**Kick-off: hydraulically shifted power take-off for the six-bolt opening**

Builders of tippers and truck cranes need a unit that drives a hydraulic pump from the truck's automatic transmission. We expect to sell 4,000 a year.

**It must fit**
- The transmission pad is 158.8 x 124 mm. Four M10 studs stand at 73 x 104.8 mm and two at 142.8 mm.
- The transmission's spur gear is module 3, 20 degrees. Its pitch line lies 25.5 mm inside the pad, 2 mm nearer than the general SAE J704 depth, and its face is centred 20 mm behind the opening's centre.
- The pump is SAE A two-bolt: pilot 82.55 mm, bolts 106.4 mm apart, 3/4 inch shaft with 11 teeth. Frame and hoses fix its axis 113.4 mm above the pad and 94.7 mm beside the opening's centre.

**It must do**
- Give the pump 270 N m in spells of a few minutes, and run it at up to 2,200 rpm.
- Turn the pump 0.55 to 0.70 times for each turn of our wheel in the transmission.
- Switch in and out with the engine running. The transmission supplies oil at 14 bar through a remote valve, and low-pressure oil for lubrication. Valve, hoses, studs and gasket are separate kits.
- Free the pump if pressure is lost. With the drive off, the pump stands still.

**Limits**
- Height above the pad 195 mm, because of the cab floor; length along the shafts 220 mm.
- Mass 18 kg, so that one fitter can lift it.
- Oil at 90 °C inside; road spray and salt outside.
- Works cost below 450 euros.

We are a gearbox maker with turning, milling, hobbing, broaching, grinding, presses, laser cutting, welding, heat treatment and painting. Our suppliers cover iron and aluminium castings, forgings, sintered and moulded parts, bearings, seals, springs, friction materials, fasteners and plating.

The designer's answer:

**Bridging 134 mm under a low cab floor**

The loads follow from the 270 N m at the pump. The transmission gear fixes the first wheel's pitch line. With 29 teeth of module 3 its pitch radius is 43.5 mm, which puts the input axis 43.5 - 25.5 = 18 mm above the pad. A 19.05 mm shaft there still has 8.5 mm of iron under it.

From that axis to the pump's is 94.7 mm across and 95.4 mm up, or 134.4 mm. Two gears could span it directly. Even at the ratio limit of 0.70, the driven gear would need a pitch radius of 134.4 / 1.70 = 79 mm. Its tips would stand 113.4 + 79 + 3 = 195 mm above the pad, with no housing over them yet. So I need an idler.

I choose helical gears, normal module 3 at 15 degrees, with 18, 20 and 29 teeth. The ratio is 18/29 = 0.62. Twenty is the fewest idler teeth that reach: 19 would span only 132 mm. More would push the idler sideways and widen the case.

The tooth force is 270 N m / 45 mm = 6 kN in each mesh. The meshes lie almost opposite each other on the idler, so its shaft carries about 12 kN. The input sees 270 x 18/29 = 168 N m, and I size its wheel for 200.

**Switching with the engine running**

A sliding gear or dog clutch is cheap, but its teeth clash when one side turns and the other stands. I take a wet multi-disc clutch, pressed by the 14 bar oil and opened by springs, so lost pressure frees the pump.

The piston is 94 mm on a 40 mm shaft: 5,680 mm² x 1.4 MPa = 8 kN. Springs and seals take about 0.6 kN. With facings rubbing from 66 to 90 mm, the mean radius is 39.3 mm. At a friction of 0.1 each face holds 0.1 x 7.3 kN x 39.3 mm = 29 N m, so a single disc with two faces would hold 57. Seven friction discs and six steel spacer discs give twelve rubbing faces and about 345 N m.

On the input axis the clutch would see less torque. But the walls there are 60.5 mm apart, and pinion, wheel and the gap between them take 47. Even four discs need 17 mm before any piston. The clutch therefore goes on the output shaft.

A stationary piston would avoid a rotating oil feed, but would send 8 kN through a thrust bearing into the housing. I let the piston and its steel cup turn with the shaft. A backing plate and two snap rings return the clamp load to the shaft. The feed enters at a 14 mm tail sealed by a PTFE ring, where the oil pushes the shaft with only 215 N.

The output gear and its slotted drum run on a needle cage directly on the shaft. Carrying the gear in its own wall, with another 17 mm bearing and 7 mm of iron beside it, would take the 198.5 mm length to 222.5.

Each of the twelve gaps is 0.2 mm when released, so the stroke is 2.4 mm. The piston can travel 4 mm, which leaves 1.6 for wear. Six wave springs sit between the friction discs. I estimate 350 N from them when released, against 70 N of seal drag and 220 N from oil spinning in the cup at 2,500 rpm.

**Gears and shafts**

Gears, drum and output shaft are case-hardening steel 16MnCr5. We hob, and a hob needs run-out. Only 6 mm separates pinion and wheel, so I cut them apart and beam-weld them before carburising. Output gear and drum are joined the same way. The gear and drum blanks are forged, and the output shaft is turned from bar.

The input cluster runs on two LM11949 cones, with its raceways ground into the pinion. The cones sit on a stationary shaft, and a graded spacer sets 0.1 mm of end play.

The idler runs on two 30203 bearings. The next size, 47 mm outside, would leave only 3.8 mm of rim under the teeth. Its 17 mm shaft spans 56.5 mm. Treating the 12 kN as one force 16 mm from the front wall gives 138 N m and about 290 MPa in bending. Hardened and tempered 42CrMo4 yields at about 750 MPa, but the nut's preload, the notch at the shoulder and fatigue have still to be added to the sum. Behind the bearings the shaft is necked to 23 mm, to clear the input wheel's tips by 1 mm.

The output shaft turns in two 6207 ball bearings. A central drilling feeds the piston. A second, off-centre drilling feeds seven 1.5 mm jets, one under the needles and one under each spacer disc. Their burrs lie where no tool reaches, so the shaft goes out for thermal deburring before carburising.

**Castings that the cost allows**

An aluminium die casting would be lighter, but its tooling for a deep cored box weighs heavily on 4,000 units a year. The 18 kg limit leaves room for iron, provided that walls stay near 6 to 8 mm. Housing, pump flange and rear cover are sand-cast grey iron, with draft and machining stock, and the housing needs a single core.

The front bearing sits partly in the housing and 5 mm deep in the flange, and so centres the flange. Two slots in the pump face are meant to drain a leaking pump seal. As drawn they stop 10 mm short of the bore around the shaft, and must be lengthened to meet it. Two of the stud seats lie under the barrel, where no cutter comes down from above, so they are milled from the side.

Bearings, seals, springs, snap rings, screws and plugs are bought. Discs are stamped, and the facings are cut from wet friction paper and bonded on.

**Putting it together**

The output shaft is built first. Backing plate, snap ring, washer, needle cage, gear with drum, thrust bearing and snap ring go on from the front. Discs, springs, piston, cup and the last snap ring follow from the rear, then the ball bearings. The whole slides into the barrel from behind, and flange and cover close it.

The idler goes up through the open foot, and its shaft enters from behind and takes a nut in front. The input cluster follows, then its spacer, shaft and set screw.

Last, the fixed shafts' ends, the idler nut and the pipe plug are degreased and brushed with the castings' paint, across the joints and onto the iron around them. A brush keeps the paint off the pump face, the foot's gasket face and the open oil ports.

**Check against the brief**

- Pad, studs, pump interface and axis: met. Foot 158.8 x 124 mm, holes at 73 x 104.8 and 142.8, wheel centred 20 behind the opening's centre; pilot bore 82.6, bolts 106.4, 11 teeth, axis at 94.7 and 113.4.
- 270 N m: to be tested. By calculation the clutch holds 345 at a friction of 0.1, but that reserve of 1.3 depends on the real friction. The tooth stresses under 6 kN and the idler shaft's full stress are still to be worked out.
- Spells of a few minutes: to be tested. The idler bearings are the weak spot. I estimate 250 to 440 hours at a steady 270 N m and 1,500 rpm, and about ten times that at half the torque. The buyer has yet to say how many hours are needed; more would call for stronger bearings.
- 2,200 rpm, and release when pressure is lost: to be tested. The springs win by only about 60 N at 2,500 rpm, and their tolerances must be reckoned against that before release.
- Pump still when off: to be tested. There is no drag brake, so seals and pump must hold the shaft against oil drag. If it creeps, a brake must be added.
- Ratio: met, 0.62 within 0.55 to 0.70.
- Switching with the engine running: to be tested, once the heat of each engagement is calculated.
- Height: met, 173 mm of 195. Length: met, 198.5 mm of 220.
- Mass: met, about 16 kg of 18.
- Oil at 90 °C: the piston keeps its play (0.25 mm, less about 0.1 of expansion), and the nitrile seals are to be tested.
- Road spray: to be tested. Castings are painted, and flange and cover screws have zinc flake. The idler nut and pipe plug come with only plain zinc, and the fixed shafts' ends are machined steel. Left bare, the ends would rust in salt, and the rust could creep along the shafts to their O-rings and let oil out. So ends, nut and plug are painted after assembly.
- Cost: not costed. Sand-cast iron, stamped discs and standard bearings serve it, but the 450 euros need a full costing.

I accept some other costs. The wheel's reach suits this transmission only. The end stud under the barrel needs an open spanner, and the 20.5 mm stud seats take nuts with a 19 mm flange, not the 21.8 mm of ISO 4161. The stud kit must supply them. Thick screw ribs on thin walls need risers and chills in the mould. The rear input raceway lies close to the weld, so its distortion must be checked before grinding.

design.py (build123d, millimetres) builds the pieces and their assembly, and ends with product, the parts list, where each made piece names the folder of its shop programs. Its other words: bodies: what moves as one, the first standing still; joins: how the copies of a body hold; joints: a tree, each at 0 in the pose drawn; after: joints that move first; flexible: thin and springy; stops: copies that meet at the end of a range; couples: gears, screws, belts and cables; springs: their two ends; order: each copy with the way it comes from, and how far; show: about six seconds of the product at work; stands: false if it is held, hung or bolted down; mounted: what a wall, door or bench holds; part_of: the larger machine; yearly: how many are made in a year; spec: the ratings, loads, sizes and flows of such a product. Part 1 of 2:

FILE: design.py
"""Clutch-shift power take-off for a six-bolt transmission opening, with an SAE A pump flange.

Each piece has its z along the shafts, measured from the foot's centre plane; the pump end is negative.
Turned outlines are lists of (diameter, z), with a third size for a chamfer, or a negative one for a radius.
"""
from functools import cache
from math import acos, atan, atan2, cos, degrees, hypot, pi, radians, sin, sqrt, tan

from build123d import *


# Gear train: 18 / 29 = 0.62
MODULE, HELIX, BACKLASH = 3, 15, 0.1  # backlash is taken off each gear
WHEEL_TEETH, PINION_TEETH, IDLER_TEETH, GEAR_TEETH = 29, 18, 20, 29
WHEEL_Z, PINION_Z, IDLER_Z, GEAR_Z = (11.5, 28.5), (-18.5, 5.5), (-19.5, 7.5), (-18, 6)
TRANSVERSE = MODULE / cos(radians(HELIX))
INPUT, OUTPUT = Vector(0, 18), Vector(94.7, 113.4)  # axes: across the foot, above the mounting face
FIRST_MESH, SECOND_MESH = TRANSVERSE * (PINION_TEETH + IDLER_TEETH) / 2, TRANSVERSE * (IDLER_TEETH + GEAR_TEETH) / 2
SPAN = OUTPUT - INPUT
IDLER_ANGLE = degrees(atan2(SPAN.Y, SPAN.X) + acos((FIRST_MESH**2 + SPAN.length**2 - SECOND_MESH**2) / (2 * FIRST_MESH * SPAN.length)))
IDLER = INPUT + Vector(FIRST_MESH, 0).rotate(Axis.Z, IDLER_ANGLE)
OUTPUT_ANGLE = degrees(atan2((OUTPUT - IDLER).Y, (OUTPUT - IDLER).X))
MOUNT_HEIGHT = MODULE * (WHEEL_TEETH / 2 + 1) - INPUT.Y  # the wheel's reach suits one transmission, whose gear lies 2 nearer the pad than SAE J704's

# Castings
STOCK, DRAFT, PARTING = 2, 1.5, -1.5
FOOT_LENGTH, FOOT_WIDTH, FOOT_THICK, FOOT_CORNER, FOOT_EDGE, FOOT_DRAFT = 158.8, 124, 10.4, 26, 3.8, 1.1
STUD_SIDE, STUD_ALONG, STUD_END, STUD_D = 52.4, 36.5, 71.4, 10.5  # hole pattern of the SAE J704 six-bolt opening
STUD_SEAT_D, STUD_SEAT_Y = 20.5, 8.5  # for the mounting kit's M10 lock nuts: 15 across flats, flange 19
OPEN_STUDS = [(-STUD_END, 0), (-STUD_ALONG, -STUD_SIDE), (-STUD_ALONG, STUD_SIDE), (STUD_ALONG, -STUD_SIDE)]
SHADED_STUDS = [(STUD_END, 0), (STUD_ALONG, STUD_SIDE)]  # under the barrel
SWEPT_SEAT_D, SWEPT_SEAT_HIGH, SWEPT_TRAVEL = 50, 10, 22  # their seats are swept from the side
SWEPT_END, SWEPT_SIDE = STUD_END + (SWEPT_SEAT_D - STUD_SEAT_D) / 2, STUD_SIDE - SWEPT_TRAVEL / 2
NUT_HEADROOM, NUT_BACKING = 24, 1.5  # a nut passes over the end stud's tip; the wall is thicker behind this relief
CASE_Z, CASE_EDGE, CASE_BEND, CASE_BLEND = (-38.7, 42), 12.7, 25, 4.5
CASE = [(-62.5, -8), (-62.5, 24), (-53.3, 48.7), (13, 107.5), (60, 130.4), (110, 69.4), (61.8, 26.8), (61.8, -8)]
WALL, ROOM_Z, ROOM_EDGE, ROOM_D, ROOM_FRONT = 7, (-31, 34.5), 5, 103, -26.5
BARREL_R, BARREL_END, JOINT = 59.7, 91.7, -40.3
RIB_R, RIB_BLEND, RIB_FRONT, NOSE_BLEND, LUG_CIRCLE, LUG_ANGLES = 11.2, 20, -7.7, 6, 61, (175, 242, 30)
LUGS = [Vector(LUG_CIRCLE, 0).rotate(Axis.Z, a) for a in LUG_ANGLES]
INPUT_BOSS_R, IDLER_BOSS_R, NUT_SEAT, REAR_BOSS_Z = 17.3, 15.5, -41.5, 48
INPUT_FACES, IDLER_FACE = (-28.5, 32), -22  # inner bosses
PLATE_AT, PLATE_SLOPE, PLATE_SIZE, PLATE_CORNER, PLATE_FLAT = Vector(17.1, 107.2, -0.5), 27, (15.5, 47, 0.5), 1.5, 8.6
PORT_D, PORT_PITCH, PORT_DRILL, PLUG_LENGTH = 10.24, 0.941, 8.7, 7.9  # 1/8-27 NPT oil ports; drawn without their taper
LUBE_Z, LUBE_SEAT, LUBE_SEAT_D = -6, 68, 18  # sprays the gears
SET_SCREW_D, SET_SCREW_Z, SET_SCREW_SEAT = 6, -52, 1  # outboard of the O-ring, so that its seat never crosses it
SCREW_D, SCREW_CLEAR, SCREW_CIRCLE = 8, 9, 44.45
FLANGE_SCREWS = [Vector(SCREW_CIRCLE, 0).rotate(Axis.Z, a) for a in (45, 135, 225, 315)]
SCREW_PITCH, FLANGE_TAP, COVER_TAP = 1.25, 13.8, 18

PUMP_FACE, PILOT_D, PILOT_DEPTH, PUMP_BOLTS, PUMP_BOLT_D, PUMP_BOLT_PITCH = -68.8, 82.6, 6.4, 106.4, 9.525, 25.4 / 16  # SAE A two-bolt, 3/8-16 UNC
FLANGE_R, EAR_SPAN, EAR_THICK, EAR_R, EAR_FLAT, EAR_EDGE = 56.2, 132.1, 19.6, 13.3, 18.6, 1.5
FLANGE_BACK, FLANGE_PAD_R, FLANGE_BAND, FLANGE_BORE = -45, 46, 79, 44
SLOT_WIDTH, SLOT_FROM, SLOT_DEPTH, SLOT_ROUND, SLOT_MOUTH = 12, 32.3, 13.5, 3, 2.5  # drain slots
HEAD_BORE, HEAD_SEAT = 13.5, -53.5
COVER_PARTING, COVER_BACK, COVER_SEAT, COVER_SEAT_D = 105, 107.3, 106.8, 16
DOME_D, DOME_Z, BLOCK, COVER_END = 92, 112.5, (44, 42), 129.7
SPIGOT_D, SPIGOT_Z, FEED_Z, RETURN_R, CHAMBER_D, CHAMBER_Z = 100, 82.5, 121, 29.5, 13, 124
FEED_SEAT_D, PORT_TAP, PASSAGE_D = 22, 9, 4
GALLERY_PORT, GALLERY_Z = Vector(15, 0).rotate(Axis.Z, 225), (108, 111)  # lubricating oil enters the shaft from a room behind its last shoulder

# Bearings and seals
BALL_BORE, BALL_D, BALL_WIDTH, BALL_Z, BALL_SHOULDER = 35, 72, 17, (-45.6, 85), 62  # 6207
BALL_GRIP, CUP_GRIP, END_FLOAT = 0.02, 0.04, 0.4  # interference of the turning rings; room behind the rear bearing
SHIM_D, SHIM = 45, 1  # DIN 988; widens the shaft's shoulders for the inner rings
SEAL_D, SEAL_WIDTH, SEAL_Z, TRACK_D = 50, 8, -55.3, 34.85  # the bearing passes over the lip's track without touching it
TAIL_RING_WALL, TAIL_RING_WIDTH = 1.5, 2  # PTFE ring of the rotary clutch feed
CORD, GROOVE_DEPTH, GROOVE_WIDTH, LEAD_IN = 2.5, 2, 3.3, 1.2  # O-rings at rest are squeezed by 20%
SLIDING_DEPTH, SEAL_GRIP = 2.15, 0.25  # those on piston and output shaft by 12 to 14%; the shaft seal's oversize
PIN_D, PIN_LENGTH, PIN_RINGS = 19.05, 122, (-41, 53)
CONE_WIDTH, RACE_D, RACE_LENGTH, RACE_ANGLE, END_PLAY = 16.6, 40.6, 14, 11.3, 0.1  # LM11949
CLUSTER_Z, CLUSTER_HUB, CLUSTER_SPIGOT, CLUSTER_BORE, CONE_PROUD = (-27.5, WHEEL_Z[1]), 48, 47, 32, 1
TAPER_BORE, TAPER_D, TAPER_WIDTH, TAPER_CONE, TAPER_CUP, CONE_SPACER = 17, 40, 13.25, 12, 11, 8  # 30203
IDLER_HEAD_D, IDLER_RINGS, NUT_D, NUT_PITCH, NUT_HEIGHT = 25, (-33, 41), 14, 1.5, 14
IDLER_SHOULDER = IDLER_FACE + 2 * TAPER_CONE + CONE_SPACER
NECK_D, NECK_RAMP = 23, (30, 34)  # clears the input wheel by 1 at any angle; the ramp eases the O-ring onto the head

# Output shaft and clutch
SHAFT_Z, JOURNAL, TAIL_D, PLAY = (-52.8, 116.5), 40, 14, 0.05  # behind the socket
SOCKET_TEETH, SOCKET_MODULE, SOCKET_MAJOR, SOCKET_MINOR, SOCKET_END = 11, 25.4 / 16, 19.3, 16, -24.4  # SAE 3/4 in 11-tooth spline
CHIP_ROOM_D, CHIP_ROOM = 20.5, 4
SPLINE_MODULE, SPLINE_TEETH, SPLINE_Z = 2, 23, (24.7, 56.5)
CIRCLIP, CIRCLIP_GROOVE, CIRCLIP_Z = 2.5, (37.5, 2.65), (-24.8, 16.5, 78)  # DIN 471 heavy: for gear, backing plate and cup
THRUST_D, THRUST_WASHER, THRUST_CAGE, INNER_WASHER, NEEDLE_D, NEEDLE_WIDTH = 60, 3.5, 3, 1, 45, 27
HUB_Z, HUB_D, HUB_SPIGOT = (-12.2, 15.2), 70, 64
DRUM_Z, DRUM_FLOOR, DRUM_D, DRUM_BORE, DRUM_CORNER = (10.5, 55.5), HUB_Z[1], 99, 92, 0.8
DRUM_SLOTS, DRUM_SLOT, DRUM_SLOT_Z = 6, 14, 23
BACKING_Z, BACKING_RECESS = (CIRCLIP_Z[1], 24.5), 57  # the plate takes springs and clamp load on the shaft, 1.3 clear of the drum
DISCS, CORE, FACING, SPACER, GAP = 7, 1.5, 0.5, 2, 0.2
DISC_D, FACING_BORE, SPACER_BORE = 90, 61, 66
OIL_SLOTS, OIL_SLOT, OIL_SLOT_FROM = 12, 1.5, 32  # they start inside the spacer discs' bore, so oil passes through the clamped pack
# The springs give 350 N released and 550 N clamped, against 70 N of seal drag and 220 N from the spinning oil at 2500 rpm
SPRING_D, SPRING_WIDTH, SPRING_THICK, SPRING_WAVES, SPRING_FREE = 59, 4, 1.1, 4, 4.1
DISC_PITCH = CORE + 2 * FACING + SPACER + 2 * GAP
DISC_Z = [BACKING_Z[1] + k * DISC_PITCH for k in range(DISCS)]
PISTON_FACE = DISC_Z[-1] + CORE + 2 * FACING
PISTON_D, PISTON_RIM, PISTON_RING, CUP_FLOOR, CUP_D, CUP_MOUTH = 94, 62, 66, 70.5, 99, 58
PISTON_PLAY, PISTON_ROOM = 0.25, 4  # the aluminium gains 0.1 on its cup when hot; room for the stroke and the facings' wear
SHAFT_RINGS, TAIL_RING, COVER_RING = (63, 73), 113.7, 87.2
OIL_D, CROSS_D, CROSS_Z = 5, 3, 69  # pressure to the piston
LUBE_D, LUBE_OFFSET, JET_D = 8, 11.4, 1.5  # lubricating drilling, with a jet under the needles and under each spacer disc
JETS_Z = [sum(HUB_Z) / 2] + [z - GAP - SPACER / 2 for z in DISC_Z[1:]]


def outline(points):
    """The (radius, z) corners of a turned outline, with its chamfers cut."""
    corners, out = [Vector(p[0] / 2, p[1]) for p in points], []
    for k, (p, c) in enumerate(zip(points, corners)):
        beside = corners[k - 1], corners[(k + 1) % len(points)]
        out += [c + (b - c).normalized() * p[2] for b in beside] if len(p) > 2 and p[2] > 0 else [c]
    return [(v.X, v.Y) for v in out]


def turned(points, grooves=()):
    """A solid of revolution; grooves are (diameter, other diameter, middle z, width)."""
    with BuildPart() as part:
        with BuildSketch(Plane.XZ) as section:
            Polygon(*outline(points), align=None)
            for d, z, corner in (p for p in points if len(p) > 2 and p[2] < 0):
                fillet(section.vertices().sort_by_distance((d / 2, z))[0], -corner)
            for d, other, z, width in grooves:
                with Locations(((d + other) / 4, z)):
                    Rectangle(abs(d - other) / 2, width, mode=Mode.SUBTRACT)
        revolve(axis=Axis.Z)
    return part.part


def ring(bore, d, z0, z1):
    return turned([(bore, z0), (d, z0), (d, z1), (bore, z1)])


def seal_groove(d, z, inside=False, depth=GROOVE_DEPTH):
    return d, d + (2 if inside else -2) * depth, z, GROOVE_WIDTH


def groove_room(d, other, z, width):
    return ring(min(d, other), max(d, other), z - width / 2, z + width / 2)


def polar(r, angle):
    return r * cos(angle), r * sin(angle)


def flanks(module, count, root, tip, thin, helix=0, pressure=20, blend=0):
    """The involute flanks of all teeth in turn, each a list of points; the first tooth lies on +x."""
    pitch = module * count / 2 / cos(radians(helix))
    angle = atan(tan(radians(pressure)) / cos(radians(helix)))
    base, involute = pitch * cos(angle), lambda a: tan(a) - a
    flare = lambda r: (blend - sqrt(abs(blend**2 - max(root + blend - r, 0) ** 2))) / r
    half = lambda r: pi / 2 / count - thin / 2 / pitch + involute(angle) - involute(acos(min(base / r, 1))) + flare(r)
    radii = [root + (tip - root) * (k / 9) ** (2 if blend else 1) for k in range(10)]
    return [[polar(r, 2 * pi * n / count - side * half(r)) for r in radii[::side]] for n in range(count) for side in (1, -1)]


def toothed(sides):
    with BuildSketch() as sketch:
        with BuildLine():
            for side, following in zip(sides, sides[1:] + sides[:1]):
                Spline(*side)
                RadiusArc(side[-1], following[0], -hypot(*side[-1]))
        make_face()
    return sketch.face()


def tip_d(count, helix=0, module=MODULE):
    return module * (count / cos(radians(helix)) + 2)


def twist(count, helix, length):
    """Degrees that a helical tooth winds over this length."""
    return degrees(length * tan(radians(helix)) / (TRANSVERSE * count / 2))


def tooth_gaps(count, span, helix=0, module=MODULE):
    """What the hob takes out of a blank."""
    tip = tip_d(count, helix, module) / 2
    gaps = Face(Wire.make_circle(tip + 1)) - toothed(flanks(module, count, tip - 2.25 * module, tip + 0.2, BACKLASH, helix, blend=0.35 * module))
    gaps, length = Pos(0, 0, span[0]) * gaps.face(), span[1] - span[0]
    if helix:
        return Solid.extrude_linear_with_rotation(gaps, (0, 0, 0), (0, 0, length), twist(count, helix, length))
    return Solid.extrude(gaps, (0, 0, length))


# ---------------------------------------------------------------- housing
def ribbed(less=0):
    """The barrel's section with its three screw ribs."""
    with BuildSketch() as section:
        Circle(BARREL_R - less)
        with Locations(*LUGS):
            Circle(RIB_R - less)
        roots = [v for v in section.vertices() if len([e for e in section.edges() if e.distance_to(v) < 1e-4]) == 2 and abs(hypot(v.X, v.Y) - BARREL_R + less) < 1e-4 and min((Vector(v) - lug).length for lug in LUGS) < RIB_R + 0.1]
        fillet(roots, RIB_BLEND + less)
    return section.face()


def case_section():
    """The sloping gear case, blended into the barrel."""
    with BuildSketch() as section:
        Polygon(*CASE[::-1], align=None)
        fillet([v for v in section.vertices() if v.X < 20 and v.Y > 0], CASE_BEND)
        with Locations(OUTPUT):
            Circle(BARREL_R)
        fillet(section.vertices().sort_by_distance(CASE[6])[0], 6)
        fillet(section.vertices().sort_by_distance((35, 118))[0], CASE_EDGE)
        fillet(section.vertices().sort_by_distance((93, 54))[0], 8)
    return section.face()


def drafted(face, z0, z1, draft=DRAFT):
    """A section drawn from z0 to z1, narrowing as it goes."""
    solid = Solid.extrude_taper(face, (0, 0, abs(z1 - z0)), draft)
    return Pos(0, 0, z0) * (solid if z1 > z0 else solid.mirror(Plane.XY))


def end_edges(shape, z, above=-1e3):
    return [e for e in shape.edges() if abs(e.bounding_box().min.Z - z) + abs(e.bounding_box().max.Z - z) < 1e-3 and e.center().Y > above]


def foot(z):
    """Half of the mounting foot, from the parting to its side at z, with the input shaft's boss."""
    with BuildSketch() as section:
        with Locations((0, -STOCK - 1.2)):
            Rectangle(FOOT_LENGTH, FOOT_THICK + STOCK + 1.2, align=(Align.CENTER, Align.MIN))
        with Locations(INPUT):
            Circle(INPUT_BOSS_R)
            Rectangle(2 * INPUT_BOSS_R, INPUT.Y, align=(Align.CENTER, Align.MAX))
        fillet([v for v in section.vertices() if abs(v.Y - FOOT_THICK) < 0.1 and abs(v.X) < 20], 5.5)
    with BuildPart() as part:
        add(drafted(section.face(), PARTING, z, FOOT_DRAFT))
        fillet([e for e in end_edges(part, z) if abs(e.center().X) > 75], FOOT_CORNER)
        fillet(end_edges(part, z, 5), FOOT_EDGE)
    return part.part


def case_half(wall, side):
    """Gear case and foot on one side of the parting."""
    with BuildPart() as part:
        add(drafted(case_section(), PARTING, wall))
        fillet(end_edges(part, wall, 0), CASE_EDGE)
        split(bisect_by=Plane.XZ.offset(-1), keep=Keep.BOTTOM)
        add(foot(side))
        fillet([e for e in part.edges(Select.NEW) if e.center().Y > 5 and abs(e.center().Z - PARTING) > 1], CASE_BLEND)
    return part.part


def front_rib():
    """The nut's boss, and the rib that climbs from it to the input shaft's boss."""
    along, wall, r = Vector(1, 0).rotate(Axis.Z, IDLER_ANGLE), CASE_Z[0] + 0.1, IDLER_BOSS_R + 0.4
    with BuildSketch() as web:
        with Locations(Location(IDLER, IDLER_ANGLE)):
            Circle(r)
            with Locations((0, r)):
                Rectangle(FIRST_MESH - 3, r + 2.8, align=(Align.MAX, Align.MAX))
        fillet(web.vertices().sort_by_distance(INPUT)[:2], 4)
        fillet(web.vertices().sort_by_distance(IDLER - along * r)[0], 4)
    with BuildSketch(Plane(INPUT + along * 8, x_dir=along.rotate(Axis.Z, 90), z_dir=along)) as section:
        Polygon((-3, -12), (-1, -61.5), (14, -61.5), (16.5, -12), align=None)
        fillet(section.vertices().sort_by_distance((14, -61.5))[0], 10)
        fillet(section.vertices().sort_by_distance((-1, -61.5))[0], 3)
    with BuildPart() as part:
        add(drafted(web.face(), wall + 1, NUT_SEAT, 4))
        with BuildSketch(Plane.XY.offset(wall)):
            add(web.sketch)
            offset(amount=3)
        extrude(amount=2)
        fillet(part.edges(Select.NEW), 2.4)
        slope = along * 38 + Vector(0, 0, 20.5)
        extrude(section.sketch, slope.length, slope)
        split(bisect_by=Plane.XY.offset(wall + 2), keep=Keep.BOTTOM)
    return part.part


def rib_noses():
    """The front ends of the screw ribs, rounded and blended into the barrel."""
    toe, root = RIB_FRONT - NOSE_BLEND, BARREL_R - 0.4
    with BuildPart() as blend:
        with BuildSketch(Plane.XZ):
            Polygon((0, toe), (root, toe), (root + NOSE_BLEND, RIB_FRONT), (root, RIB_FRONT + 3), (0, RIB_FRONT + 3), align=None)
            with Locations((root + NOSE_BLEND, toe)):
                Circle(NOSE_BLEND, mode=Mode.SUBTRACT)
        revolve(axis=Axis.Z)
        add(drafted(ribbed(0.2), PARTING, toe), mode=Mode.INTERSECT)
    with BuildPart() as part:
        add(drafted(ribbed(), PARTING, RIB_FRONT))
        fillet(end_edges(part, RIB_FRONT), 3)
        add(blend.part)
    return part.part


@cache
def housing_casting():
    """The housing's outside as cast."""
    with BuildPart() as part:
        add(case_half(CASE_Z[1], FOOT_WIDTH / 2))
        with Locations(OUTPUT):
            add(drafted(ribbed(), PARTING, BARREL_END + STOCK))
        fillet([e for e in part.edges(Select.NEW) if e.center().Z > 0], 2.5)
        add(case_half(CASE_Z[0], -FOOT_WIDTH / 2))
        add(front_rib())
        with Locations(OUTPUT):
            add(rib_noses())
        with Locations(OUTPUT + LUGS[2]):  # boss of the lubrication port
            add(turned([(0, PARTING), (2 * RIB_R - 0.5, PARTING), (2 * RIB_R - 2, LUBE_Z - 13, 2), (0, LUBE_Z - 13)]))
        with Locations(OUTPUT):
            add(turned([(0, -36), (2 * FLANGE_PAD_R + 4, -36), (2 * FLANGE_PAD_R, JOINT - STOCK), (0, JOINT - STOCK)]))
        with Locations(*[OUTPUT + at for at in FLANGE_SCREWS]):
            add(turned([(0, -28), (23, -28), (18, JOINT - STOCK), (0, JOINT - STOCK)]))
        with Locations(OUTPUT + FLANGE_SCREWS[2]):  # this boss stands on the flat wall, and is blended into it
            add(turned([(0, -36), (27, -36), (27, CASE_Z[0] + 0.2), (21.5, CASE_Z[0] + 0.2, -2), (20.5, JOINT - STOCK), (0, JOINT - STOCK)]))
        with Locations(IDLER):
            add(turned([(0, NUT_SEAT), (2 * IDLER_BOSS_R, NUT_SEAT), (2 * IDLER_BOSS_R - 1, NUT_SEAT - STOCK), (0, NUT_SEAT - STOCK)]))
            add(turned([(0, 38), (IDLER_HEAD_D + 16, 38), (IDLER_HEAD_D + 12, REAR_BOSS_Z, 1.5), (0, REAR_BOSS_Z)]))
    return part.part


@cache
def housing_room():
    # The cored room for gears and clutch
    with BuildPart() as room:
        with BuildSketch(Plane.XY.offset(ROOM_Z[0])):
            Polygon((CASE[0][0], -40), *CASE[1:-2], (CASE[-2][0], CASE[-2][1] + NUT_BACKING), (CASE[-1][0], -40), align=None)
            offset(amount=-WALL - 0.5, kind=Kind.INTERSECTION)
        extrude(amount=ROOM_Z[1] - ROOM_Z[0])
        fillet(room.edges(), ROOM_EDGE)
        with Locations(OUTPUT):
            add(turned([(0, -60), (BALL_D - 2 * STOCK, -60), (BALL_D - 2 * STOCK, ROOM_FRONT), (ROOM_D, ROOM_FRONT, -4), (ROOM_D, SPIGOT_Z - 6),
                        (SPIGOT_D - 2 * STOCK, SPIGOT_Z - 2), (SPIGOT_D - 2 * STOCK, 115), (0, 115)]))
            add(ring(BALL_D - 2 * STOCK, ROOM_D + 8, ROOM_Z[0] - 1, ROOM_FRONT), mode=Mode.SUBTRACT)
        with Locations(*[OUTPUT + at for at in FLANGE_SCREWS]):
            add(turned([(0, ROOM_FRONT - 1), (18, ROOM_FRONT - 1), (14, ROOM_FRONT + 5.5), (0, ROOM_FRONT + 5.5)]), mode=Mode.SUBTRACT)
        with Locations(INPUT):
            for wall, face, way in zip(ROOM_Z, INPUT_FACES, (1, -1)):
                add(turned([(0, wall - way), (36, wall - way), (30, face + way * STOCK), (0, face + way * STOCK)]), mode=Mode.SUBTRACT)
        with Locations(IDLER):
            add(turned([(0, ROOM_Z[0] - 1), (34, ROOM_Z[0] - 1), (23.5, IDLER_FACE), (22, IDLER_FACE + STOCK), (0, IDLER_FACE + STOCK)]), mode=Mode.SUBTRACT)
    return room.part


PLATE_PLANE = Plane(PLATE_AT, x_dir=Vector(1, 0).rotate(Axis.Z, PLATE_SLOPE), z_dir=Vector(0, 1).rotate(Axis.Z, PLATE_SLOPE))
LUBE_PLANE = Plane(OUTPUT + LUGS[2].normalized() * LUBE_SEAT + Vector(0, 0, LUBE_Z), z_dir=LUGS[2])
UP = (Align.CENTER, Align.CENTER, Align.MIN)
FLANGE_RING_SEAT = (BALL_D + 2 * GROOVE_WIDTH, JOINT + GROOVE_DEPTH)

def tapped(d, pitch, z, depth, drill=None):
    """A blind tapped hole from the face at z, with the tap drill's run-out; a negative depth points to -z."""
    way, drill = 1 if depth > 0 else -1, drill or d - pitch
    floor = z + depth + way * 1.6 * pitch
    return turned([(0, z), (d, z), (d, z + depth), (drill, z + depth), (drill, floor), (0, floor + way * 0.18 * drill)])

def make_housing():
    with BuildPart() as part:
        add(housing_casting())
        add(housing_room(), mode=Mode.SUBTRACT)
        split(bisect_by=Plane.XZ, keep=Keep.BOTTOM)
        split(bisect_by=Plane.XY.offset(BARREL_END), keep=Keep.BOTTOM)
        with Locations(OUTPUT):
            add(ring(0, 2 * SCREW_CIRCLE + 24, JOINT - 5, JOINT), mode=Mode.SUBTRACT)
            add(ring(0, FLANGE_RING_SEAT[0], JOINT, FLANGE_RING_SEAT[1]), mode=Mode.SUBTRACT)
            add(ring(0, BALL_D, JOINT, ROOM_FRONT + 1), mode=Mode.SUBTRACT)
            add(turned([(0, SPIGOT_Z - 6), (SPIGOT_D, SPIGOT_Z - 6), (SPIGOT_D, BARREL_END - LEAD_IN), (SPIGOT_D + 2 * LEAD_IN * tan(pi / 6), BARREL_END), (0, BARREL_END)]), mode=Mode.SUBTRACT)
        with Locations(*[OUTPUT + at for at in FLANGE_SCREWS]):
            add(tapped(SCREW_D, SCREW_PITCH, JOINT, FLANGE_TAP), mode=Mode.SUBTRACT)
        with Locations(*[OUTPUT + at for at in LUGS]):
            add(tapped(SCREW_D, SCREW_PITCH, BARREL_END, -COVER_TAP), mode=Mode.SUBTRACT)
        with Locations(INPUT):
            add(ring(0, PIN_D, -FOOT_WIDTH, FOOT_WIDTH), mode=Mode.SUBTRACT)
            add(ring(0, 40, *INPUT_FACES), mode=Mode.SUBTRACT)
            for z in PIN_RINGS:
                add(groove_room(*seal_groove(PIN_D, z, inside=True)), mode=Mode.SUBTRACT)
        with Locations(IDLER):
            add(ring(0, 2 * IDLER_BOSS_R + 1, NUT_SEAT - 5, NUT_SEAT), mode=Mode.SUBTRACT)
            add(ring(0, TAPER_BORE, NUT_SEAT, IDLER_FACE), mode=Mode.SUBTRACT)
            add(ring(0, IDLER_HEAD_D, IDLER_FACE, REAR_BOSS_Z), mode=Mode.SUBTRACT)
            for z, d in zip(IDLER_RINGS, (TAPER_BORE, IDLER_HEAD_D)):
                add(groove_room(*seal_groove(d, z, inside=True)), mode=Mode.SUBTRACT)
        upward = lambda x, y, z: Location((x, y, z), (-90, 0, 0))
        with Locations(*[upward(x, 0, z) for x, z in OPEN_STUDS + SHADED_STUDS]):
            Cylinder(STUD_D / 2, FOOT_THICK + 1, align=UP, mode=Mode.SUBTRACT)
        with Locations(*[upward(x, STUD_SEAT_Y, z) for x, z in OPEN_STUDS]):
            Cylinder(STUD_SEAT_D / 2, 25, align=UP, mode=Mode.SUBTRACT)
        with Locations(upward(SWEPT_END, STUD_SEAT_Y, 0)):
            Cylinder(SWEPT_SEAT_D / 2, NUT_HEADROOM, align=UP, mode=Mode.SUBTRACT)
        with BuildSketch(Plane.XY.offset(SWEPT_SIDE)):
            with Locations((STUD_ALONG, STUD_SEAT_Y + SWEPT_SEAT_HIGH / 2)):
                SlotCenterToCenter(SWEPT_TRAVEL, SWEPT_SEAT_HIGH)
        extrude(amount=SWEPT_TRAVEL, mode=Mode.SUBTRACT)
        with Locations(upward(0, 0, SET_SCREW_Z)):
            Cylinder(SET_SCREW_D / 2, INPUT.Y, align=UP, mode=Mode.SUBTRACT)
        with Locations(PLATE_PLANE.location * Pos(PLATE_FLAT, 0)):
            Box(25, 100, 20, align=(Align.MAX, Align.CENTER, Align.MIN), mode=Mode.SUBTRACT)
        with Locations(LUBE_PLANE.location):
            Cylinder(LUBE_SEAT_D / 2, 10, align=UP, mode=Mode.SUBTRACT)
            Cylinder(PORT_D / 2, 42, mode=Mode.SUBTRACT)
    return part.part


def make_nameplate():
    with BuildPart() as part:
        with BuildSketch():
            RectangleRounded(*PLATE_SIZE[:2], PLATE_CORNER)
        extrude(amount=PLATE_SIZE[2])
    return part.part


# ---------------------------------------------------------------- pump flange and rear cover
PILOT_FLOOR, EAR_BACK, SLOT_RIM = PUMP_FACE + PILOT_DEPTH, PUMP_FACE + EAR_THICK, FLANGE_R - 0.4
PUMP_HOLES = [(side * PUMP_BOLTS / 2, 0) for side in (1, -1)]
FLANGE_SEATS = [(FLANGE_BORE, PILOT_FLOOR), (FLANGE_BORE, SEAL_Z), (SEAL_D, SEAL_Z), (SEAL_D, BALL_Z[0] - 1.2, 0.5), (BALL_SHOULDER, BALL_Z[0] - 1.2),
                (BALL_SHOULDER, BALL_Z[0]), (BALL_D, BALL_Z[0]), (BALL_D, JOINT - 0.3), (BALL_D + 0.6, JOINT)]


def eared():
    """The pump face's outline."""
    ear = Vector(EAR_SPAN / 2 - EAR_R, EAR_FLAT / 2)
    normal = Vector(polar(1, atan2(ear.Y, ear.X) + acos((FLANGE_R - EAR_R) / ear.length)))
    top, tip = normal * FLANGE_R, ear + Vector(EAR_R, 0)
    with BuildSketch() as section:
        with BuildLine():
            Line((tip.X, 0), tip)
            RadiusArc(tip, ear + normal * EAR_R, -EAR_R)
            Line(ear + normal * EAR_R, top)
            RadiusArc(top, (0, FLANGE_R), -FLANGE_R)
            mirror(about=Plane.YZ)
            mirror(about=Plane.XZ)
        make_face()
    return section.face()


def flange_casting():
    with BuildSketch() as pad:
        Circle(FLANGE_R - 1)
        Rectangle(2 * FLANGE_R, FLANGE_BAND, mode=Mode.INTERSECT)
        Circle(FLANGE_PAD_R)
    with BuildPart() as part:
        add(drafted(eared(), PUMP_FACE - STOCK, EAR_BACK))
        fillet(end_edges(part, EAR_BACK), EAR_EDGE)
        add(drafted(Face(Wire.make_circle(FLANGE_R)), PUMP_FACE - STOCK, FLANGE_BACK))
        add(drafted(pad.face(), FLANGE_BACK - 1, JOINT + STOCK, 3))
        with Locations(*PUMP_HOLES):  # room for the ends of the pump's bolts
            add(turned([(0, EAR_BACK), (14, EAR_BACK), (16, JOINT + STOCK), (0, JOINT + STOCK)]), mode=Mode.SUBTRACT)
    return part.part


def make_pump_flange():
    with BuildPart() as drain:
        with BuildSketch(Plane.XY.offset(PUMP_FACE)) as slot:
            with Locations((0, SLOT_FROM)):
                RectangleRounded(SLOT_WIDTH, FLANGE_R / 2, SLOT_ROUND + 1, align=(Align.CENTER, Align.MIN))
            with Locations((0, SLOT_RIM)):
                Rectangle(3 * SLOT_WIDTH, SLOT_WIDTH, align=(Align.CENTER, Align.MIN))
            fillet(slot.vertices().sort_by_distance((0, SLOT_RIM))[:2], SLOT_MOUTH)
        extrude(amount=SLOT_DEPTH)
        fillet(end_edges(drain, PUMP_FACE + SLOT_DEPTH), SLOT_ROUND)
    with BuildPart() as part:
        add(flange_casting())
        add(ring(0, 2 * EAR_SPAN, PUMP_FACE, JOINT), mode=Mode.INTERSECT)
        add(ring(0, PILOT_D, PUMP_FACE, PILOT_FLOOR), mode=Mode.SUBTRACT)
        with PolarLocations(0, 2):
            add(drain.part, mode=Mode.SUBTRACT)
        add(turned([(0, PILOT_FLOOR), *FLANGE_SEATS, (0, JOINT)]), mode=Mode.SUBTRACT)
        with Locations(*FLANGE_SCREWS):
            add(turned([(0, PUMP_FACE), (HEAD_BORE, PUMP_FACE), (HEAD_BORE, HEAD_SEAT), (SCREW_CLEAR, HEAD_SEAT), (SCREW_CLEAR, JOINT), (0, JOINT)]), mode=Mode.SUBTRACT)
        with Locations(*PUMP_HOLES):
            add(ring(0, PUMP_BOLT_D, PUMP_FACE, JOINT), mode=Mode.SUBTRACT)
    return part.part


BEARING_BACK = BALL_Z[1] + BALL_WIDTH
SPIGOT = [(SPIGOT_D - PLAY - 2, SPIGOT_Z), (SPIGOT_D - PLAY, SPIGOT_Z + 1), (SPIGOT_D - PLAY, BARREL_END)]
COVER_SEATS = [(BALL_D + 2, SPIGOT_Z), (BALL_D, SPIGOT_Z + 1), (BALL_D, BEARING_BACK + END_FLOAT), (BALL_SHOULDER, BEARING_BACK + END_FLOAT), (BALL_SHOULDER, BEARING_BACK + 2),
               (BALL_BORE, BEARING_BACK + 2, 0.5), (BALL_BORE, GALLERY_Z[1]), (TAIL_D, GALLERY_Z[1], 1), (TAIL_D, SHAFT_Z[1] + 1), (CHAMBER_D, SHAFT_Z[1] + 2), (CHAMBER_D, CHAMBER_Z)]
COVER_GROOVE = seal_groove(SPIGOT_D, COVER_RING)
RETURN_PORTS = [(0, side * RETURN_R) for side in (1, -1)]
FEED_SEAT = BLOCK[0] / 2 - 1.5


def cover_casting():
    with BuildSketch() as block:
        RectangleRounded(*BLOCK, 4)
    rim = ribbed((2 * BARREL_END - PARTING - COVER_PARTING) * tan(radians(DRAFT)))
    with BuildPart() as part:
        add(drafted(rim, COVER_PARTING, COVER_BACK))
        fillet(end_edges(part, COVER_BACK), 1.5)
        add(drafted(rim, COVER_PARTING, BARREL_END - STOCK))
        add(turned([(0, SPIGOT_Z - STOCK), (SPIGOT_D + 2 * STOCK - 1, SPIGOT_Z - STOCK), (SPIGOT_D + 2 * STOCK, BARREL_END), (0, BARREL_END)]))
        add(turned([(0, COVER_BACK - 1), (DOME_D, COVER_BACK - 1), (DOME_D - 3, DOME_Z), (0, DOME_Z)]))
        fillet(part.edges(Select.NEW), 2)
        fillet(end_edges(part, DOME_Z), 2.5)
        add(drafted(block.face(), DOME_Z, COVER_END, 2))
        fillet([e for e in end_edges(part, DOME_Z) if e.length < DOME_D], 2)
        fillet(end_edges(part, COVER_END), 2)
    return part.part


def make_rear_cover():
    with BuildPart() as part:
        add(cover_casting())
        add(turned([(0, SPIGOT_Z - 5), (160, SPIGOT_Z - 5), (160, BARREL_END), *SPIGOT[::-1], *COVER_SEATS, (0, CHAMBER_Z)]), mode=Mode.SUBTRACT)
        add(groove_room(*COVER_GROOVE), mode=Mode.SUBTRACT)
        with Locations(*LUGS):
            add(turned([(0, BARREL_END), (SCREW_CLEAR, BARREL_END), (SCREW_CLEAR, COVER_SEAT), (COVER_SEAT_D, COVER_SEAT), (COVER_SEAT_D, DOME_Z), (0, DOME_Z)]), mode=Mode.SUBTRACT)
        with Locations(*RETURN_PORTS):
            add(ring(0, PORT_D, BEARING_BACK, DOME_Z), mode=Mode.SUBTRACT)
        with Locations(Location((0, 0, FEED_Z), (0, 90, 0))):
            add(ring(0, FEED_SEAT_D, FEED_SEAT, DOME_D), mode=Mode.SUBTRACT)
            add(tapped(PORT_D, PORT_PITCH, FEED_SEAT, -PORT_TAP, PORT_DRILL), mode=Mode.SUBTRACT)
            add(ring(0, PASSAGE_D, 0, FEED_SEAT), mode=Mode.SUBTRACT)
        with Locations(GALLERY_PORT):
            add(tapped(PORT_D, PORT_PITCH, COVER_END, -PORT_TAP, PORT_DRILL), mode=Mode.SUBTRACT)
            add(ring(0, PASSAGE_D, GALLERY_Z[1], COVER_END), mode=Mode.SUBTRACT)
    return part.part


# ---------------------------------------------------------------- input cluster and idler
RACE_SMALL = RACE_D - 2 * RACE_LENGTH * tan(radians(RACE_ANGLE))
PINION_OUTSIDE = [(CLUSTER_HUB, CLUSTER_Z[0], 0.5), (CLUSTER_HUB, PINION_Z[0]), (tip_d(PINION_TEETH, HELIX), PINION_Z[0], 0.8), (tip_d(PINION_TEETH, HELIX), PINION_Z[1], 0.8),
                  (CLUSTER_HUB, PINION_Z[1]), (CLUSTER_HUB, WHEEL_Z[0]), (CLUSTER_SPIGOT, WHEEL_Z[0]), (CLUSTER_SPIGOT, CLUSTER_Z[1])]
PINION_INSIDE = [(RACE_D, CLUSTER_Z[0]), (RACE_SMALL, CLUSTER_Z[0] + RACE_LENGTH), (CLUSTER_BORE, CLUSTER_Z[0] + RACE_LENGTH + 2),
                 (CLUSTER_BORE, CLUSTER_Z[1] - RACE_LENGTH - 2), (RACE_SMALL, CLUSTER_Z[1] - RACE_LENGTH), (RACE_D, CLUSTER_Z[1])]
WHEEL_OUTSIDE = [(tip_d(WHEEL_TEETH), z, 0.8) for z in WHEEL_Z]
WHEEL_INSIDE = [(CLUSTER_SPIGOT, WHEEL_Z[0], 0.3), (CLUSTER_SPIGOT, WHEEL_Z[1])]
CUP_SEAT = TAPER_D - CUP_GRIP
IDLER_RIB = IDLER_FACE + TAPER_WIDTH, IDLER_SHOULDER - TAPER_WIDTH
IDLER_OUTSIDE = [(tip_d(IDLER_TEETH, HELIX), z, 0.8) for z in IDLER_Z]
IDLER_INSIDE = [(CUP_SEAT, IDLER_Z[0], 0.5), (CUP_SEAT, IDLER_RIB[0]), (34, IDLER_RIB[0]), (34, IDLER_RIB[1]), (CUP_SEAT, IDLER_RIB[1]), (CUP_SEAT, IDLER_Z[1], 0.5)]


def gear(outside, inside, count, span, helix=0):
    with BuildPart() as part:
        add(turned(outside + inside[::-1]))
        add(tooth_gaps(count, span, helix), mode=Mode.SUBTRACT)
    return part.part


def make_input_pinion():
    # A hob needs run-out, so the pinion is cut apart from its wheel and beam-welded to it
    return gear(PINION_OUTSIDE, PINION_INSIDE, PINION_TEETH, PINION_Z, HELIX)


def make_input_wheel():
    return gear(WHEEL_OUTSIDE, WHEEL_INSIDE, WHEEL_TEETH, WHEEL_Z)


def make_idler_gear():
    return gear(IDLER_OUTSIDE, IDLER_INSIDE, IDLER_TEETH, IDLER_Z, -HELIX)


PIN = [(PIN_D - 0.03, side * PIN_LENGTH / 2, 1.2) for side in (-1, 1)]
PIN_FLAT, PIN_FLAT_WIDTH = PIN[0][0] / 2 - SET_SCREW_SEAT, 10
STUD_TIP = NUT_SEAT - NUT_HEIGHT - 0.5
THREAD_END, THREAD_RELIEF = NUT_SEAT + 1, 2 * NUT_PITCH
IDLER_SHAFT = [(NUT_D, STUD_TIP, 1), (NUT_D, THREAD_END + THREAD_RELIEF), (TAPER_BORE - 0.03, THREAD_END + THREAD_RELIEF, 1), (TAPER_BORE - 0.03, IDLER_SHOULDER),
               (NECK_D, IDLER_SHOULDER, 0.3), (NECK_D, NECK_RAMP[0]), (IDLER_HEAD_D - 0.03, NECK_RAMP[1]), (IDLER_HEAD_D - 0.03, REAR_BOSS_Z, 1)]
IDLER_RELIEF = (NUT_D, NUT_D - 1.6 * NUT_PITCH, THREAD_END + THREAD_RELIEF / 2, THREAD_RELIEF)
CENTRE_MOUTH, CENTRE_D, CENTRE_DEPTH = 9, 6.1, 11
KEY_FLATS, KEY_DEPTH = 6.05, 9  # a 6 mm key holds the shaft while its nut is turned
BEARING_SPACER = (PIN_D + 0.15, 31, INPUT_FACES[1] - CLUSTER_Z[1] - CONE_PROUD)  # graded for end play
CONE_SPACER_SIZE = (TAPER_BORE + 0.1, 24, CONE_SPACER)  # graded for end play


def make_input_shaft():
    with BuildPart() as part:
        add(turned([(0, PIN[0][1]), *PIN, (0, PIN[1][1])]))
        with Locations((PIN_FLAT, 0, SET_SCREW_Z)):  # seat of the set screw
            Box(5, PIN_D, PIN_FLAT_WIDTH, align=(Align.MIN, Align.CENTER, Align.CENTER), mode=Mode.SUBTRACT)
    return part.part


def make_idler_shaft():
    centre = [(0, STUD_TIP + CENTRE_DEPTH + 0.18 * CENTRE_D), (CENTRE_D, STUD_TIP + CENTRE_DEPTH), (CENTRE_D, STUD_TIP + (CENTRE_MOUTH - CENTRE_D) / 2 / tan(pi / 6)), (CENTRE_MOUTH, STUD_TIP)]
    with BuildPart() as part:
        add(turned([*centre, *IDLER_SHAFT, (0, REAR_BOSS_Z)], [IDLER_RELIEF]))
        with BuildSketch(Plane.XY.offset(STUD_TIP)):
            RegularPolygon(KEY_FLATS / 2, 6, major_radius=False)
        extrude(amount=KEY_DEPTH, mode=Mode.SUBTRACT)
    return part.part


def spacer_outline(bore, d, length):
    return [(bore, 0), (d, 0), (d, length, 0.3), (bore, length, 0.3)]


def make_bearing_spacer():
    return turned(spacer_outline(*BEARING_SPACER))


def make_cone_spacer():
    return turned(spacer_outline(*CONE_SPACER_SIZE))


# ---------------------------------------------------------------- output shaft and clutch
BALL_SEAT, RUNNING, SPLINE_D = BALL_BORE + BALL_GRIP, JOURNAL - PLAY, tip_d(SPLINE_TEETH, module=SPLINE_MODULE)
SHOULDERS, TAIL = (BALL_Z[0] + BALL_WIDTH + SHIM, BALL_Z[1] - SHIM), TAIL_D - 3 * PLAY
SHAFT_OUTSIDE = [(TRACK_D, SHAFT_Z[0], 1), (TRACK_D, BALL_Z[0] - 1), (BALL_SEAT, BALL_Z[0]), (BALL_SEAT, SHOULDERS[0]), (RUNNING, SHOULDERS[0], 0.3), (RUNNING, SPLINE_Z[0]),
                 (SPLINE_D, SPLINE_Z[0], 0.3), (SPLINE_D, SPLINE_Z[1], 0.5), (RUNNING, SPLINE_Z[1]), (RUNNING, SHOULDERS[1], 0.3), (BALL_SEAT, SHOULDERS[1]), (BALL_SEAT, BEARING_BACK),
                 (TRACK_D, BEARING_BACK + 1), (TRACK_D, GALLERY_Z[0], 0.5), (TAIL, GALLERY_Z[0]), (TAIL, SHAFT_Z[1], 0.5)]
SOCKET_MOUTH = [(SOCKET_MAJOR + 0.7, SHAFT_Z[0]), (SOCKET_MINOR, SHAFT_Z[0] + 3.5)]
SOCKET_DRILL, SOCKET_FLOOR, OIL_END, LUBE_END = SOCKET_MINOR - 0.5, SOCKET_END + CHIP_ROOM + 2, CROSS_Z - CROSS_D, JETS_Z[0] - JET_D
CIRCLIP_GROOVES = [(JOURNAL, CIRCLIP_GROOVE[0], z + CIRCLIP / 2 + way * (CIRCLIP_GROOVE[1] - CIRCLIP) / 2, CIRCLIP_GROOVE[1]) for z, way in zip(CIRCLIP_Z, (1, 1, -1))]
TAIL_GROOVE = (TAIL_D, TAIL_D - 2 * TAIL_RING_WALL - 0.4, TAIL_RING, TAIL_RING_WIDTH + 2 * PLAY)

SHAFT_GROOVES = CIRCLIP_GROOVES + [seal_groove(JOURNAL, z, depth=SLIDING_DEPTH) for z in SHAFT_RINGS] + [TAIL_GROOVE]
CHIP_GROOVE = (SOCKET_DRILL, CHIP_ROOM_D, SOCKET_END + CHIP_ROOM / 2, CHIP_ROOM)

SOCKET = flanks(SOCKET_MODULE, SOCKET_TEETH, SOCKET_MINOR / 2 - 0.1, SOCKET_MAJOR / 2, -0.06, pressure=30)
DISC_SPLINE = flanks(SPLINE_MODULE, SPLINE_TEETH, SPLINE_D / 2 - 1.8 * SPLINE_MODULE, SPLINE_D / 2 + 0.25, -0.2)
GEAR_OUTSIDE = [(tip_d(GEAR_TEETH, HELIX), GEAR_Z[0], 0.8), (tip_d(GEAR_TEETH, HELIX), GEAR_Z[1], 0.8), (HUB_D, GEAR_Z[1], -0.8), (HUB_D, DRUM_Z[0]), (HUB_SPIGOT, DRUM_Z[0], -0.8), (HUB_SPIGOT, HUB_Z[1], 0.2)]
GEAR_INSIDE = [(THRUST_D + 2, GEAR_Z[0], 0.5), (THRUST_D + 2, HUB_Z[0], -0.8), (NEEDLE_D, HUB_Z[0], 0.5), (NEEDLE_D, HUB_Z[1], 0.5)]
DRUM_OUTSIDE = [(DRUM_D, DRUM_Z[0], 1), (DRUM_D, DRUM_Z[1], 0.5)]
DRUM_INSIDE = [(HUB_SPIGOT, DRUM_Z[0], 0.8), (HUB_SPIGOT, DRUM_FLOOR, 0.2), (DRUM_BORE, DRUM_FLOOR, -DRUM_CORNER), (DRUM_BORE, DRUM_Z[1], 1)]
BACKING = [(DISC_D, BACKING_Z[0]), (DISC_D, BACKING_Z[1]), (JOURNAL, BACKING_Z[1], 0.5), (JOURNAL, BACKING_Z[0] + CIRCLIP), (BACKING_RECESS, BACKING_Z[0] + CIRCLIP, -0.4), (BACKING_RECESS, BACKING_Z[0], 0.2)]
PISTON_OUTSIDE = [(DISC_D, PISTON_FACE, 0.5), (DISC_D, PISTON_RIM), (PISTON_D - PISTON_PLAY, PISTON_RIM, 0.5), (PISTON_D - PISTON_PLAY, CUP_FLOOR, 0.5)]
PISTON_INSIDE = [(56, PISTON_FACE, 0.5), (56, SPLINE_Z[1] + PISTON_ROOM), (JOURNAL, SPLINE_Z[1] + PISTON_ROOM, 0.8), (JOURNAL, CROSS_Z, 0.3), (86, CROSS_Z), (86, CUP_FLOOR)]
PISTON_GROOVE = seal_groove(PISTON_D, PISTON_RING, depth=SLIDING_DEPTH)
CUP_OUTSIDE = [(CUP_D, CUP_MOUTH, 0.5), (CUP_D, CIRCLIP_Z[2], 2)]
CUP_INSIDE = [(PISTON_D, CUP_MOUTH, 1), (PISTON_D, CUP_FLOOR), (JOURNAL, CUP_FLOOR, 0.8), (JOURNAL, CIRCLIP_Z[2], 0.3)]


def make_output_shaft():
    # All crossings of the oil ways are free of burrs: thermal deburring and flushing before carburising
    oil = [(OIL_D, SHAFT_Z[1]), (OIL_D, OIL_END), (0, OIL_END - 0.18 * OIL_D)]
    socket = [(0, SOCKET_FLOOR), (SOCKET_DRILL, SOCKET_FLOOR), (SOCKET_DRILL, SOCKET_END + 1), (SOCKET_MINOR, SOCKET_END + 1), *SOCKET_MOUTH[::-1]]
    with BuildPart() as part:
        add(turned(socket + SHAFT_OUTSIDE + oil, [*SHAFT_GROOVES, CHIP_GROOVE]))
        add(tooth_gaps(SPLINE_TEETH, SPLINE_Z, module=SPLINE_MODULE), mode=Mode.SUBTRACT)
        with BuildSketch(Plane.XY.offset(SHAFT_Z[0])):
            add(toothed(SOCKET))
        extrude(amount=SOCKET_END - SHAFT_Z[0], mode=Mode.SUBTRACT)
        with Locations(Location((0, 0, CROSS_Z), (90, 0, 0))):
            Cylinder(CROSS_D / 2, JOURNAL + 2, mode=Mode.SUBTRACT)
        with Locations((-LUBE_OFFSET, 0)):
            add(turned([(0, LUBE_END - 0.3 * LUBE_D), (LUBE_D, LUBE_END), (LUBE_D, GALLERY_Z[0]), (0, GALLERY_Z[0])]), mode=Mode.SUBTRACT)
        with Locations(*[Location((-LUBE_OFFSET, 0, z), (0, -90, 0)) for z in JETS_Z]):  # in a gap of the spline
            Cylinder(JET_D / 2, JOURNAL / 2, align=UP, mode=Mode.SUBTRACT)
    return part.part


def make_output_gear():
    # A hob needs run-out, so the gear is cut apart from its drum and beam-welded to it
    return gear(GEAR_OUTSIDE, GEAR_INSIDE, GEAR_TEETH, GEAR_Z, HELIX)


def make_clutch_drum():
    with BuildPart() as part:
        add(turned(DRUM_OUTSIDE + DRUM_INSIDE[::-1]))
        with BuildSketch(Plane.XY.offset(DRUM_SLOT_Z)):
            with PolarLocations(DRUM_BORE / 2, DRUM_SLOTS):
                Rectangle(16, DRUM_SLOT)
        extrude(amount=DRUM_Z[1] - DRUM_SLOT_Z, mode=Mode.SUBTRACT)
    return part.part


def make_backing_plate():
    return turned(BACKING)


def make_piston():
    return turned(PISTON_OUTSIDE + PISTON_INSIDE[::-1], [PISTON_GROOVE])


def make_piston_cup():
    return turned(CUP_OUTSIDE + CUP_INSIDE[::-1])


def make_disc_core():
    with BuildPart() as part:
        with BuildSketch():
            Circle(DISC_D / 2)
            add(toothed(DISC_SPLINE), mode=Mode.SUBTRACT)
        extrude(amount=CORE)
    return part.part


def make_facing():
    with BuildPart() as part:
        with BuildSketch() as section:
            Circle(DISC_D / 2)
            with PolarLocations(OIL_SLOT_FROM + DISC_D / 4, OIL_SLOTS, 180 / OIL_SLOTS):
                SlotOverall(DISC_D / 2, OIL_SLOT, mode=Mode.SUBTRACT)
            fillet([v for v in section.vertices() if hypot(v.X, v.Y) > SPACER_BORE / 2 and abs(v.Y) > 1], 0.5)
            Circle(FACING_BORE / 2, mode=Mode.SUBTRACT)
        extrude(amount=FACING)
    return part.part


def make_spacer_disc():
    with BuildPart() as part:
        with BuildSketch() as section:
            Circle(DRUM_BORE / 2 - 0.7)
            with PolarLocations(DRUM_D / 2 - 0.5, DRUM_SLOTS):
                Rectangle(10, DRUM_SLOT - 0.4, align=(Align.MAX, Align.CENTER))
            fillet([v for v in section.vertices() if abs(v.Y) > 1], 1)
            Circle(SPACER_BORE / 2, mode=Mode.SUBTRACT)
        extrude(amount=SPACER)
    return part.part


# ---------------------------------------------------------------- bought parts
def make_o_ring(bore):
    with BuildPart() as part:
        Torus((bore + CORD) / 2, CORD / 2)
    return part.part


def make_tail_seal_ring():
    """Opened at its scarf to go into the groove; the oil presses it on the bore and closes the scarf."""
    with BuildPart() as part:
        add(ring(TAIL_D - 2 * TAIL_RING_WALL, TAIL_D, -TAIL_RING_WIDTH / 2, TAIL_RING_WIDTH / 2))
        with Locations(Location((TAIL_D / 2, 0, 0), (60, 0, 0))):
            Box(3 * TAIL_RING_WALL, PLAY, 3 * TAIL_RING_WIDTH, mode=Mode.SUBTRACT)
    return part.part


def make_ball_inner():
    return turned([(BALL_BORE, 0, 0.8), (47, 0), (47, 4), (43, 7), (43, 10), (47, 13), (47, BALL_WIDTH), (BALL_BORE, BALL_WIDTH, 0.8)])


def make_ball_outer():
    # The row of balls, through which the return oil passes, is drawn as part of the outer ring
    return turned([(47.1, 13), (43.1, 10), (43.1, 7), (47.1, 4), (60, 4), (60, 0), (BALL_D, 0, 0.8), (BALL_D, BALL_WIDTH, 0.8), (60, BALL_WIDTH), (60, 13)])


def make_input_cone():
    rollers = lambda z: (RACE_D - 2 * (z - CONE_PROUD + END_PLAY / 2) * tan(radians(RACE_ANGLE)), z)
    return turned([(PIN_D, 0, 0.8), (31, 0), (31, 2), rollers(2), rollers(RACE_LENGTH), (26, RACE_LENGTH), (26, CONE_WIDTH), (PIN_D, CONE_WIDTH)])


def make_idler_cone():
    return turned([(TAPER_BORE, 0, 0.5), (27, 0), (27, 2.5), (36.2, 2.5), (32, TAPER_CONE), (TAPER_BORE, TAPER_CONE)])


def make_idler_cup():
    return turned([(36.4, TAPER_WIDTH - TAPER_CUP), (TAPER_D, TAPER_WIDTH - TAPER_CUP), (TAPER_D, TAPER_WIDTH, 0.5), (31.55, TAPER_WIDTH)])


def make_circlip():
    with BuildPart() as part:
        with BuildSketch():
            with Locations((-0.8, 0)):
                Circle(CIRCLIP_GROOVE[0] / 2 + 5)
            with Locations((22, 0)):
                RectangleRounded(8, 17, 2.5)
            Circle(CIRCLIP_GROOVE[0] / 2, mode=Mode.SUBTRACT)
            with Locations((22, 0)):
                Rectangle(12, 3, mode=Mode.SUBTRACT)
                with GridLocations(0, 9, 1, 2):
                    Circle(1.25, mode=Mode.SUBTRACT)
        extrude(amount=CIRCLIP)
    return part.part


def make_wave_spring():
    """A gapped ring, as fitted between two disc cores."""
    rise, r = DISC_PITCH - CORE - SPRING_THICK, (SPRING_D - SPRING_WIDTH) / 2
    with BuildPart() as part:
        for angle in range(-54, 289, 9):
            with BuildSketch(Plane.XZ.rotated((0, 0, angle))):
                with Locations((r, SPRING_THICK / 2 + rise * (1 - cos(radians(SPRING_WAVES * angle))) / 2)):
                    Rectangle(SPRING_WIDTH, SPRING_THICK)
        loft()
    return part.part


def make_shaft_seal():
    return turned([(BALL_BORE + 1, 0), (37.5, 0), (37.5, 0.6), (39.5, 0.6), (39.5, 0), (SEAL_D + SEAL_GRIP, 0), (SEAL_D + SEAL_GRIP, SEAL_WIDTH, 0.5), (46, SEAL_WIDTH), (46, 2.5), (40, 2.5),
                   (40, SEAL_WIDTH - 1), (BALL_BORE + 1.5, SEAL_WIDTH - 1), (TRACK_D - 0.3, 5.5), (BALL_BORE + 1.5, 2)])


def hexagon(flats, z0, z1):
    """A hexagon from z0, chamfered at z1."""
    corners, way = flats / cos(pi / 6), 1 if z1 > z0 else -1
    with BuildPart() as part:
        with BuildSketch(Plane.XY.offset(z0)):
            RegularPolygon(corners / 2, 6)
        extrude(amount=z1 - z0)
        add(turned([(0, z0), (corners + 1, z0), (corners + 1, z1 - way * 0.3 * (corners + 1 - 0.97 * flats)), (0.97 * flats, z1), (0, z1)]), mode=Mode.INTERSECT)
    return part.part


def make_flange_nut():
    with BuildPart() as part:
        add(turned([(0, 0), (29.9, 0), (29.9, 2.1), (20, 4), (0, 4)]))
        add(hexagon(21, 0, NUT_HEIGHT))
        add(turned([(0, 0), (NUT_D, 0), (NUT_D, NUT_HEIGHT - 0.5), (NUT_D + 1, NUT_HEIGHT), (0, NUT_HEIGHT)]), mode=Mode.SUBTRACT)
    return part.part


def shank(d, length):
    return turned([(0, 0), (d, 0), (d, -length, 0.6), (0, -length)])


def keyed(body, flats, top, depth):
    """With a hexagon socket."""
    with BuildPart() as part:
        add(body)
        with BuildSketch(Plane.XY.offset(top)):
            RegularPolygon(flats / 2, 6, major_radius=False)
        extrude(amount=-depth, mode=Mode.SUBTRACT)
    return part.part


def make_flange_screw():
    return keyed(shank(SCREW_D, 25) + turned([(0, 0), (13, 0), (13, 8, 0.7), (0, 8)]), 6, 8, 4.4)
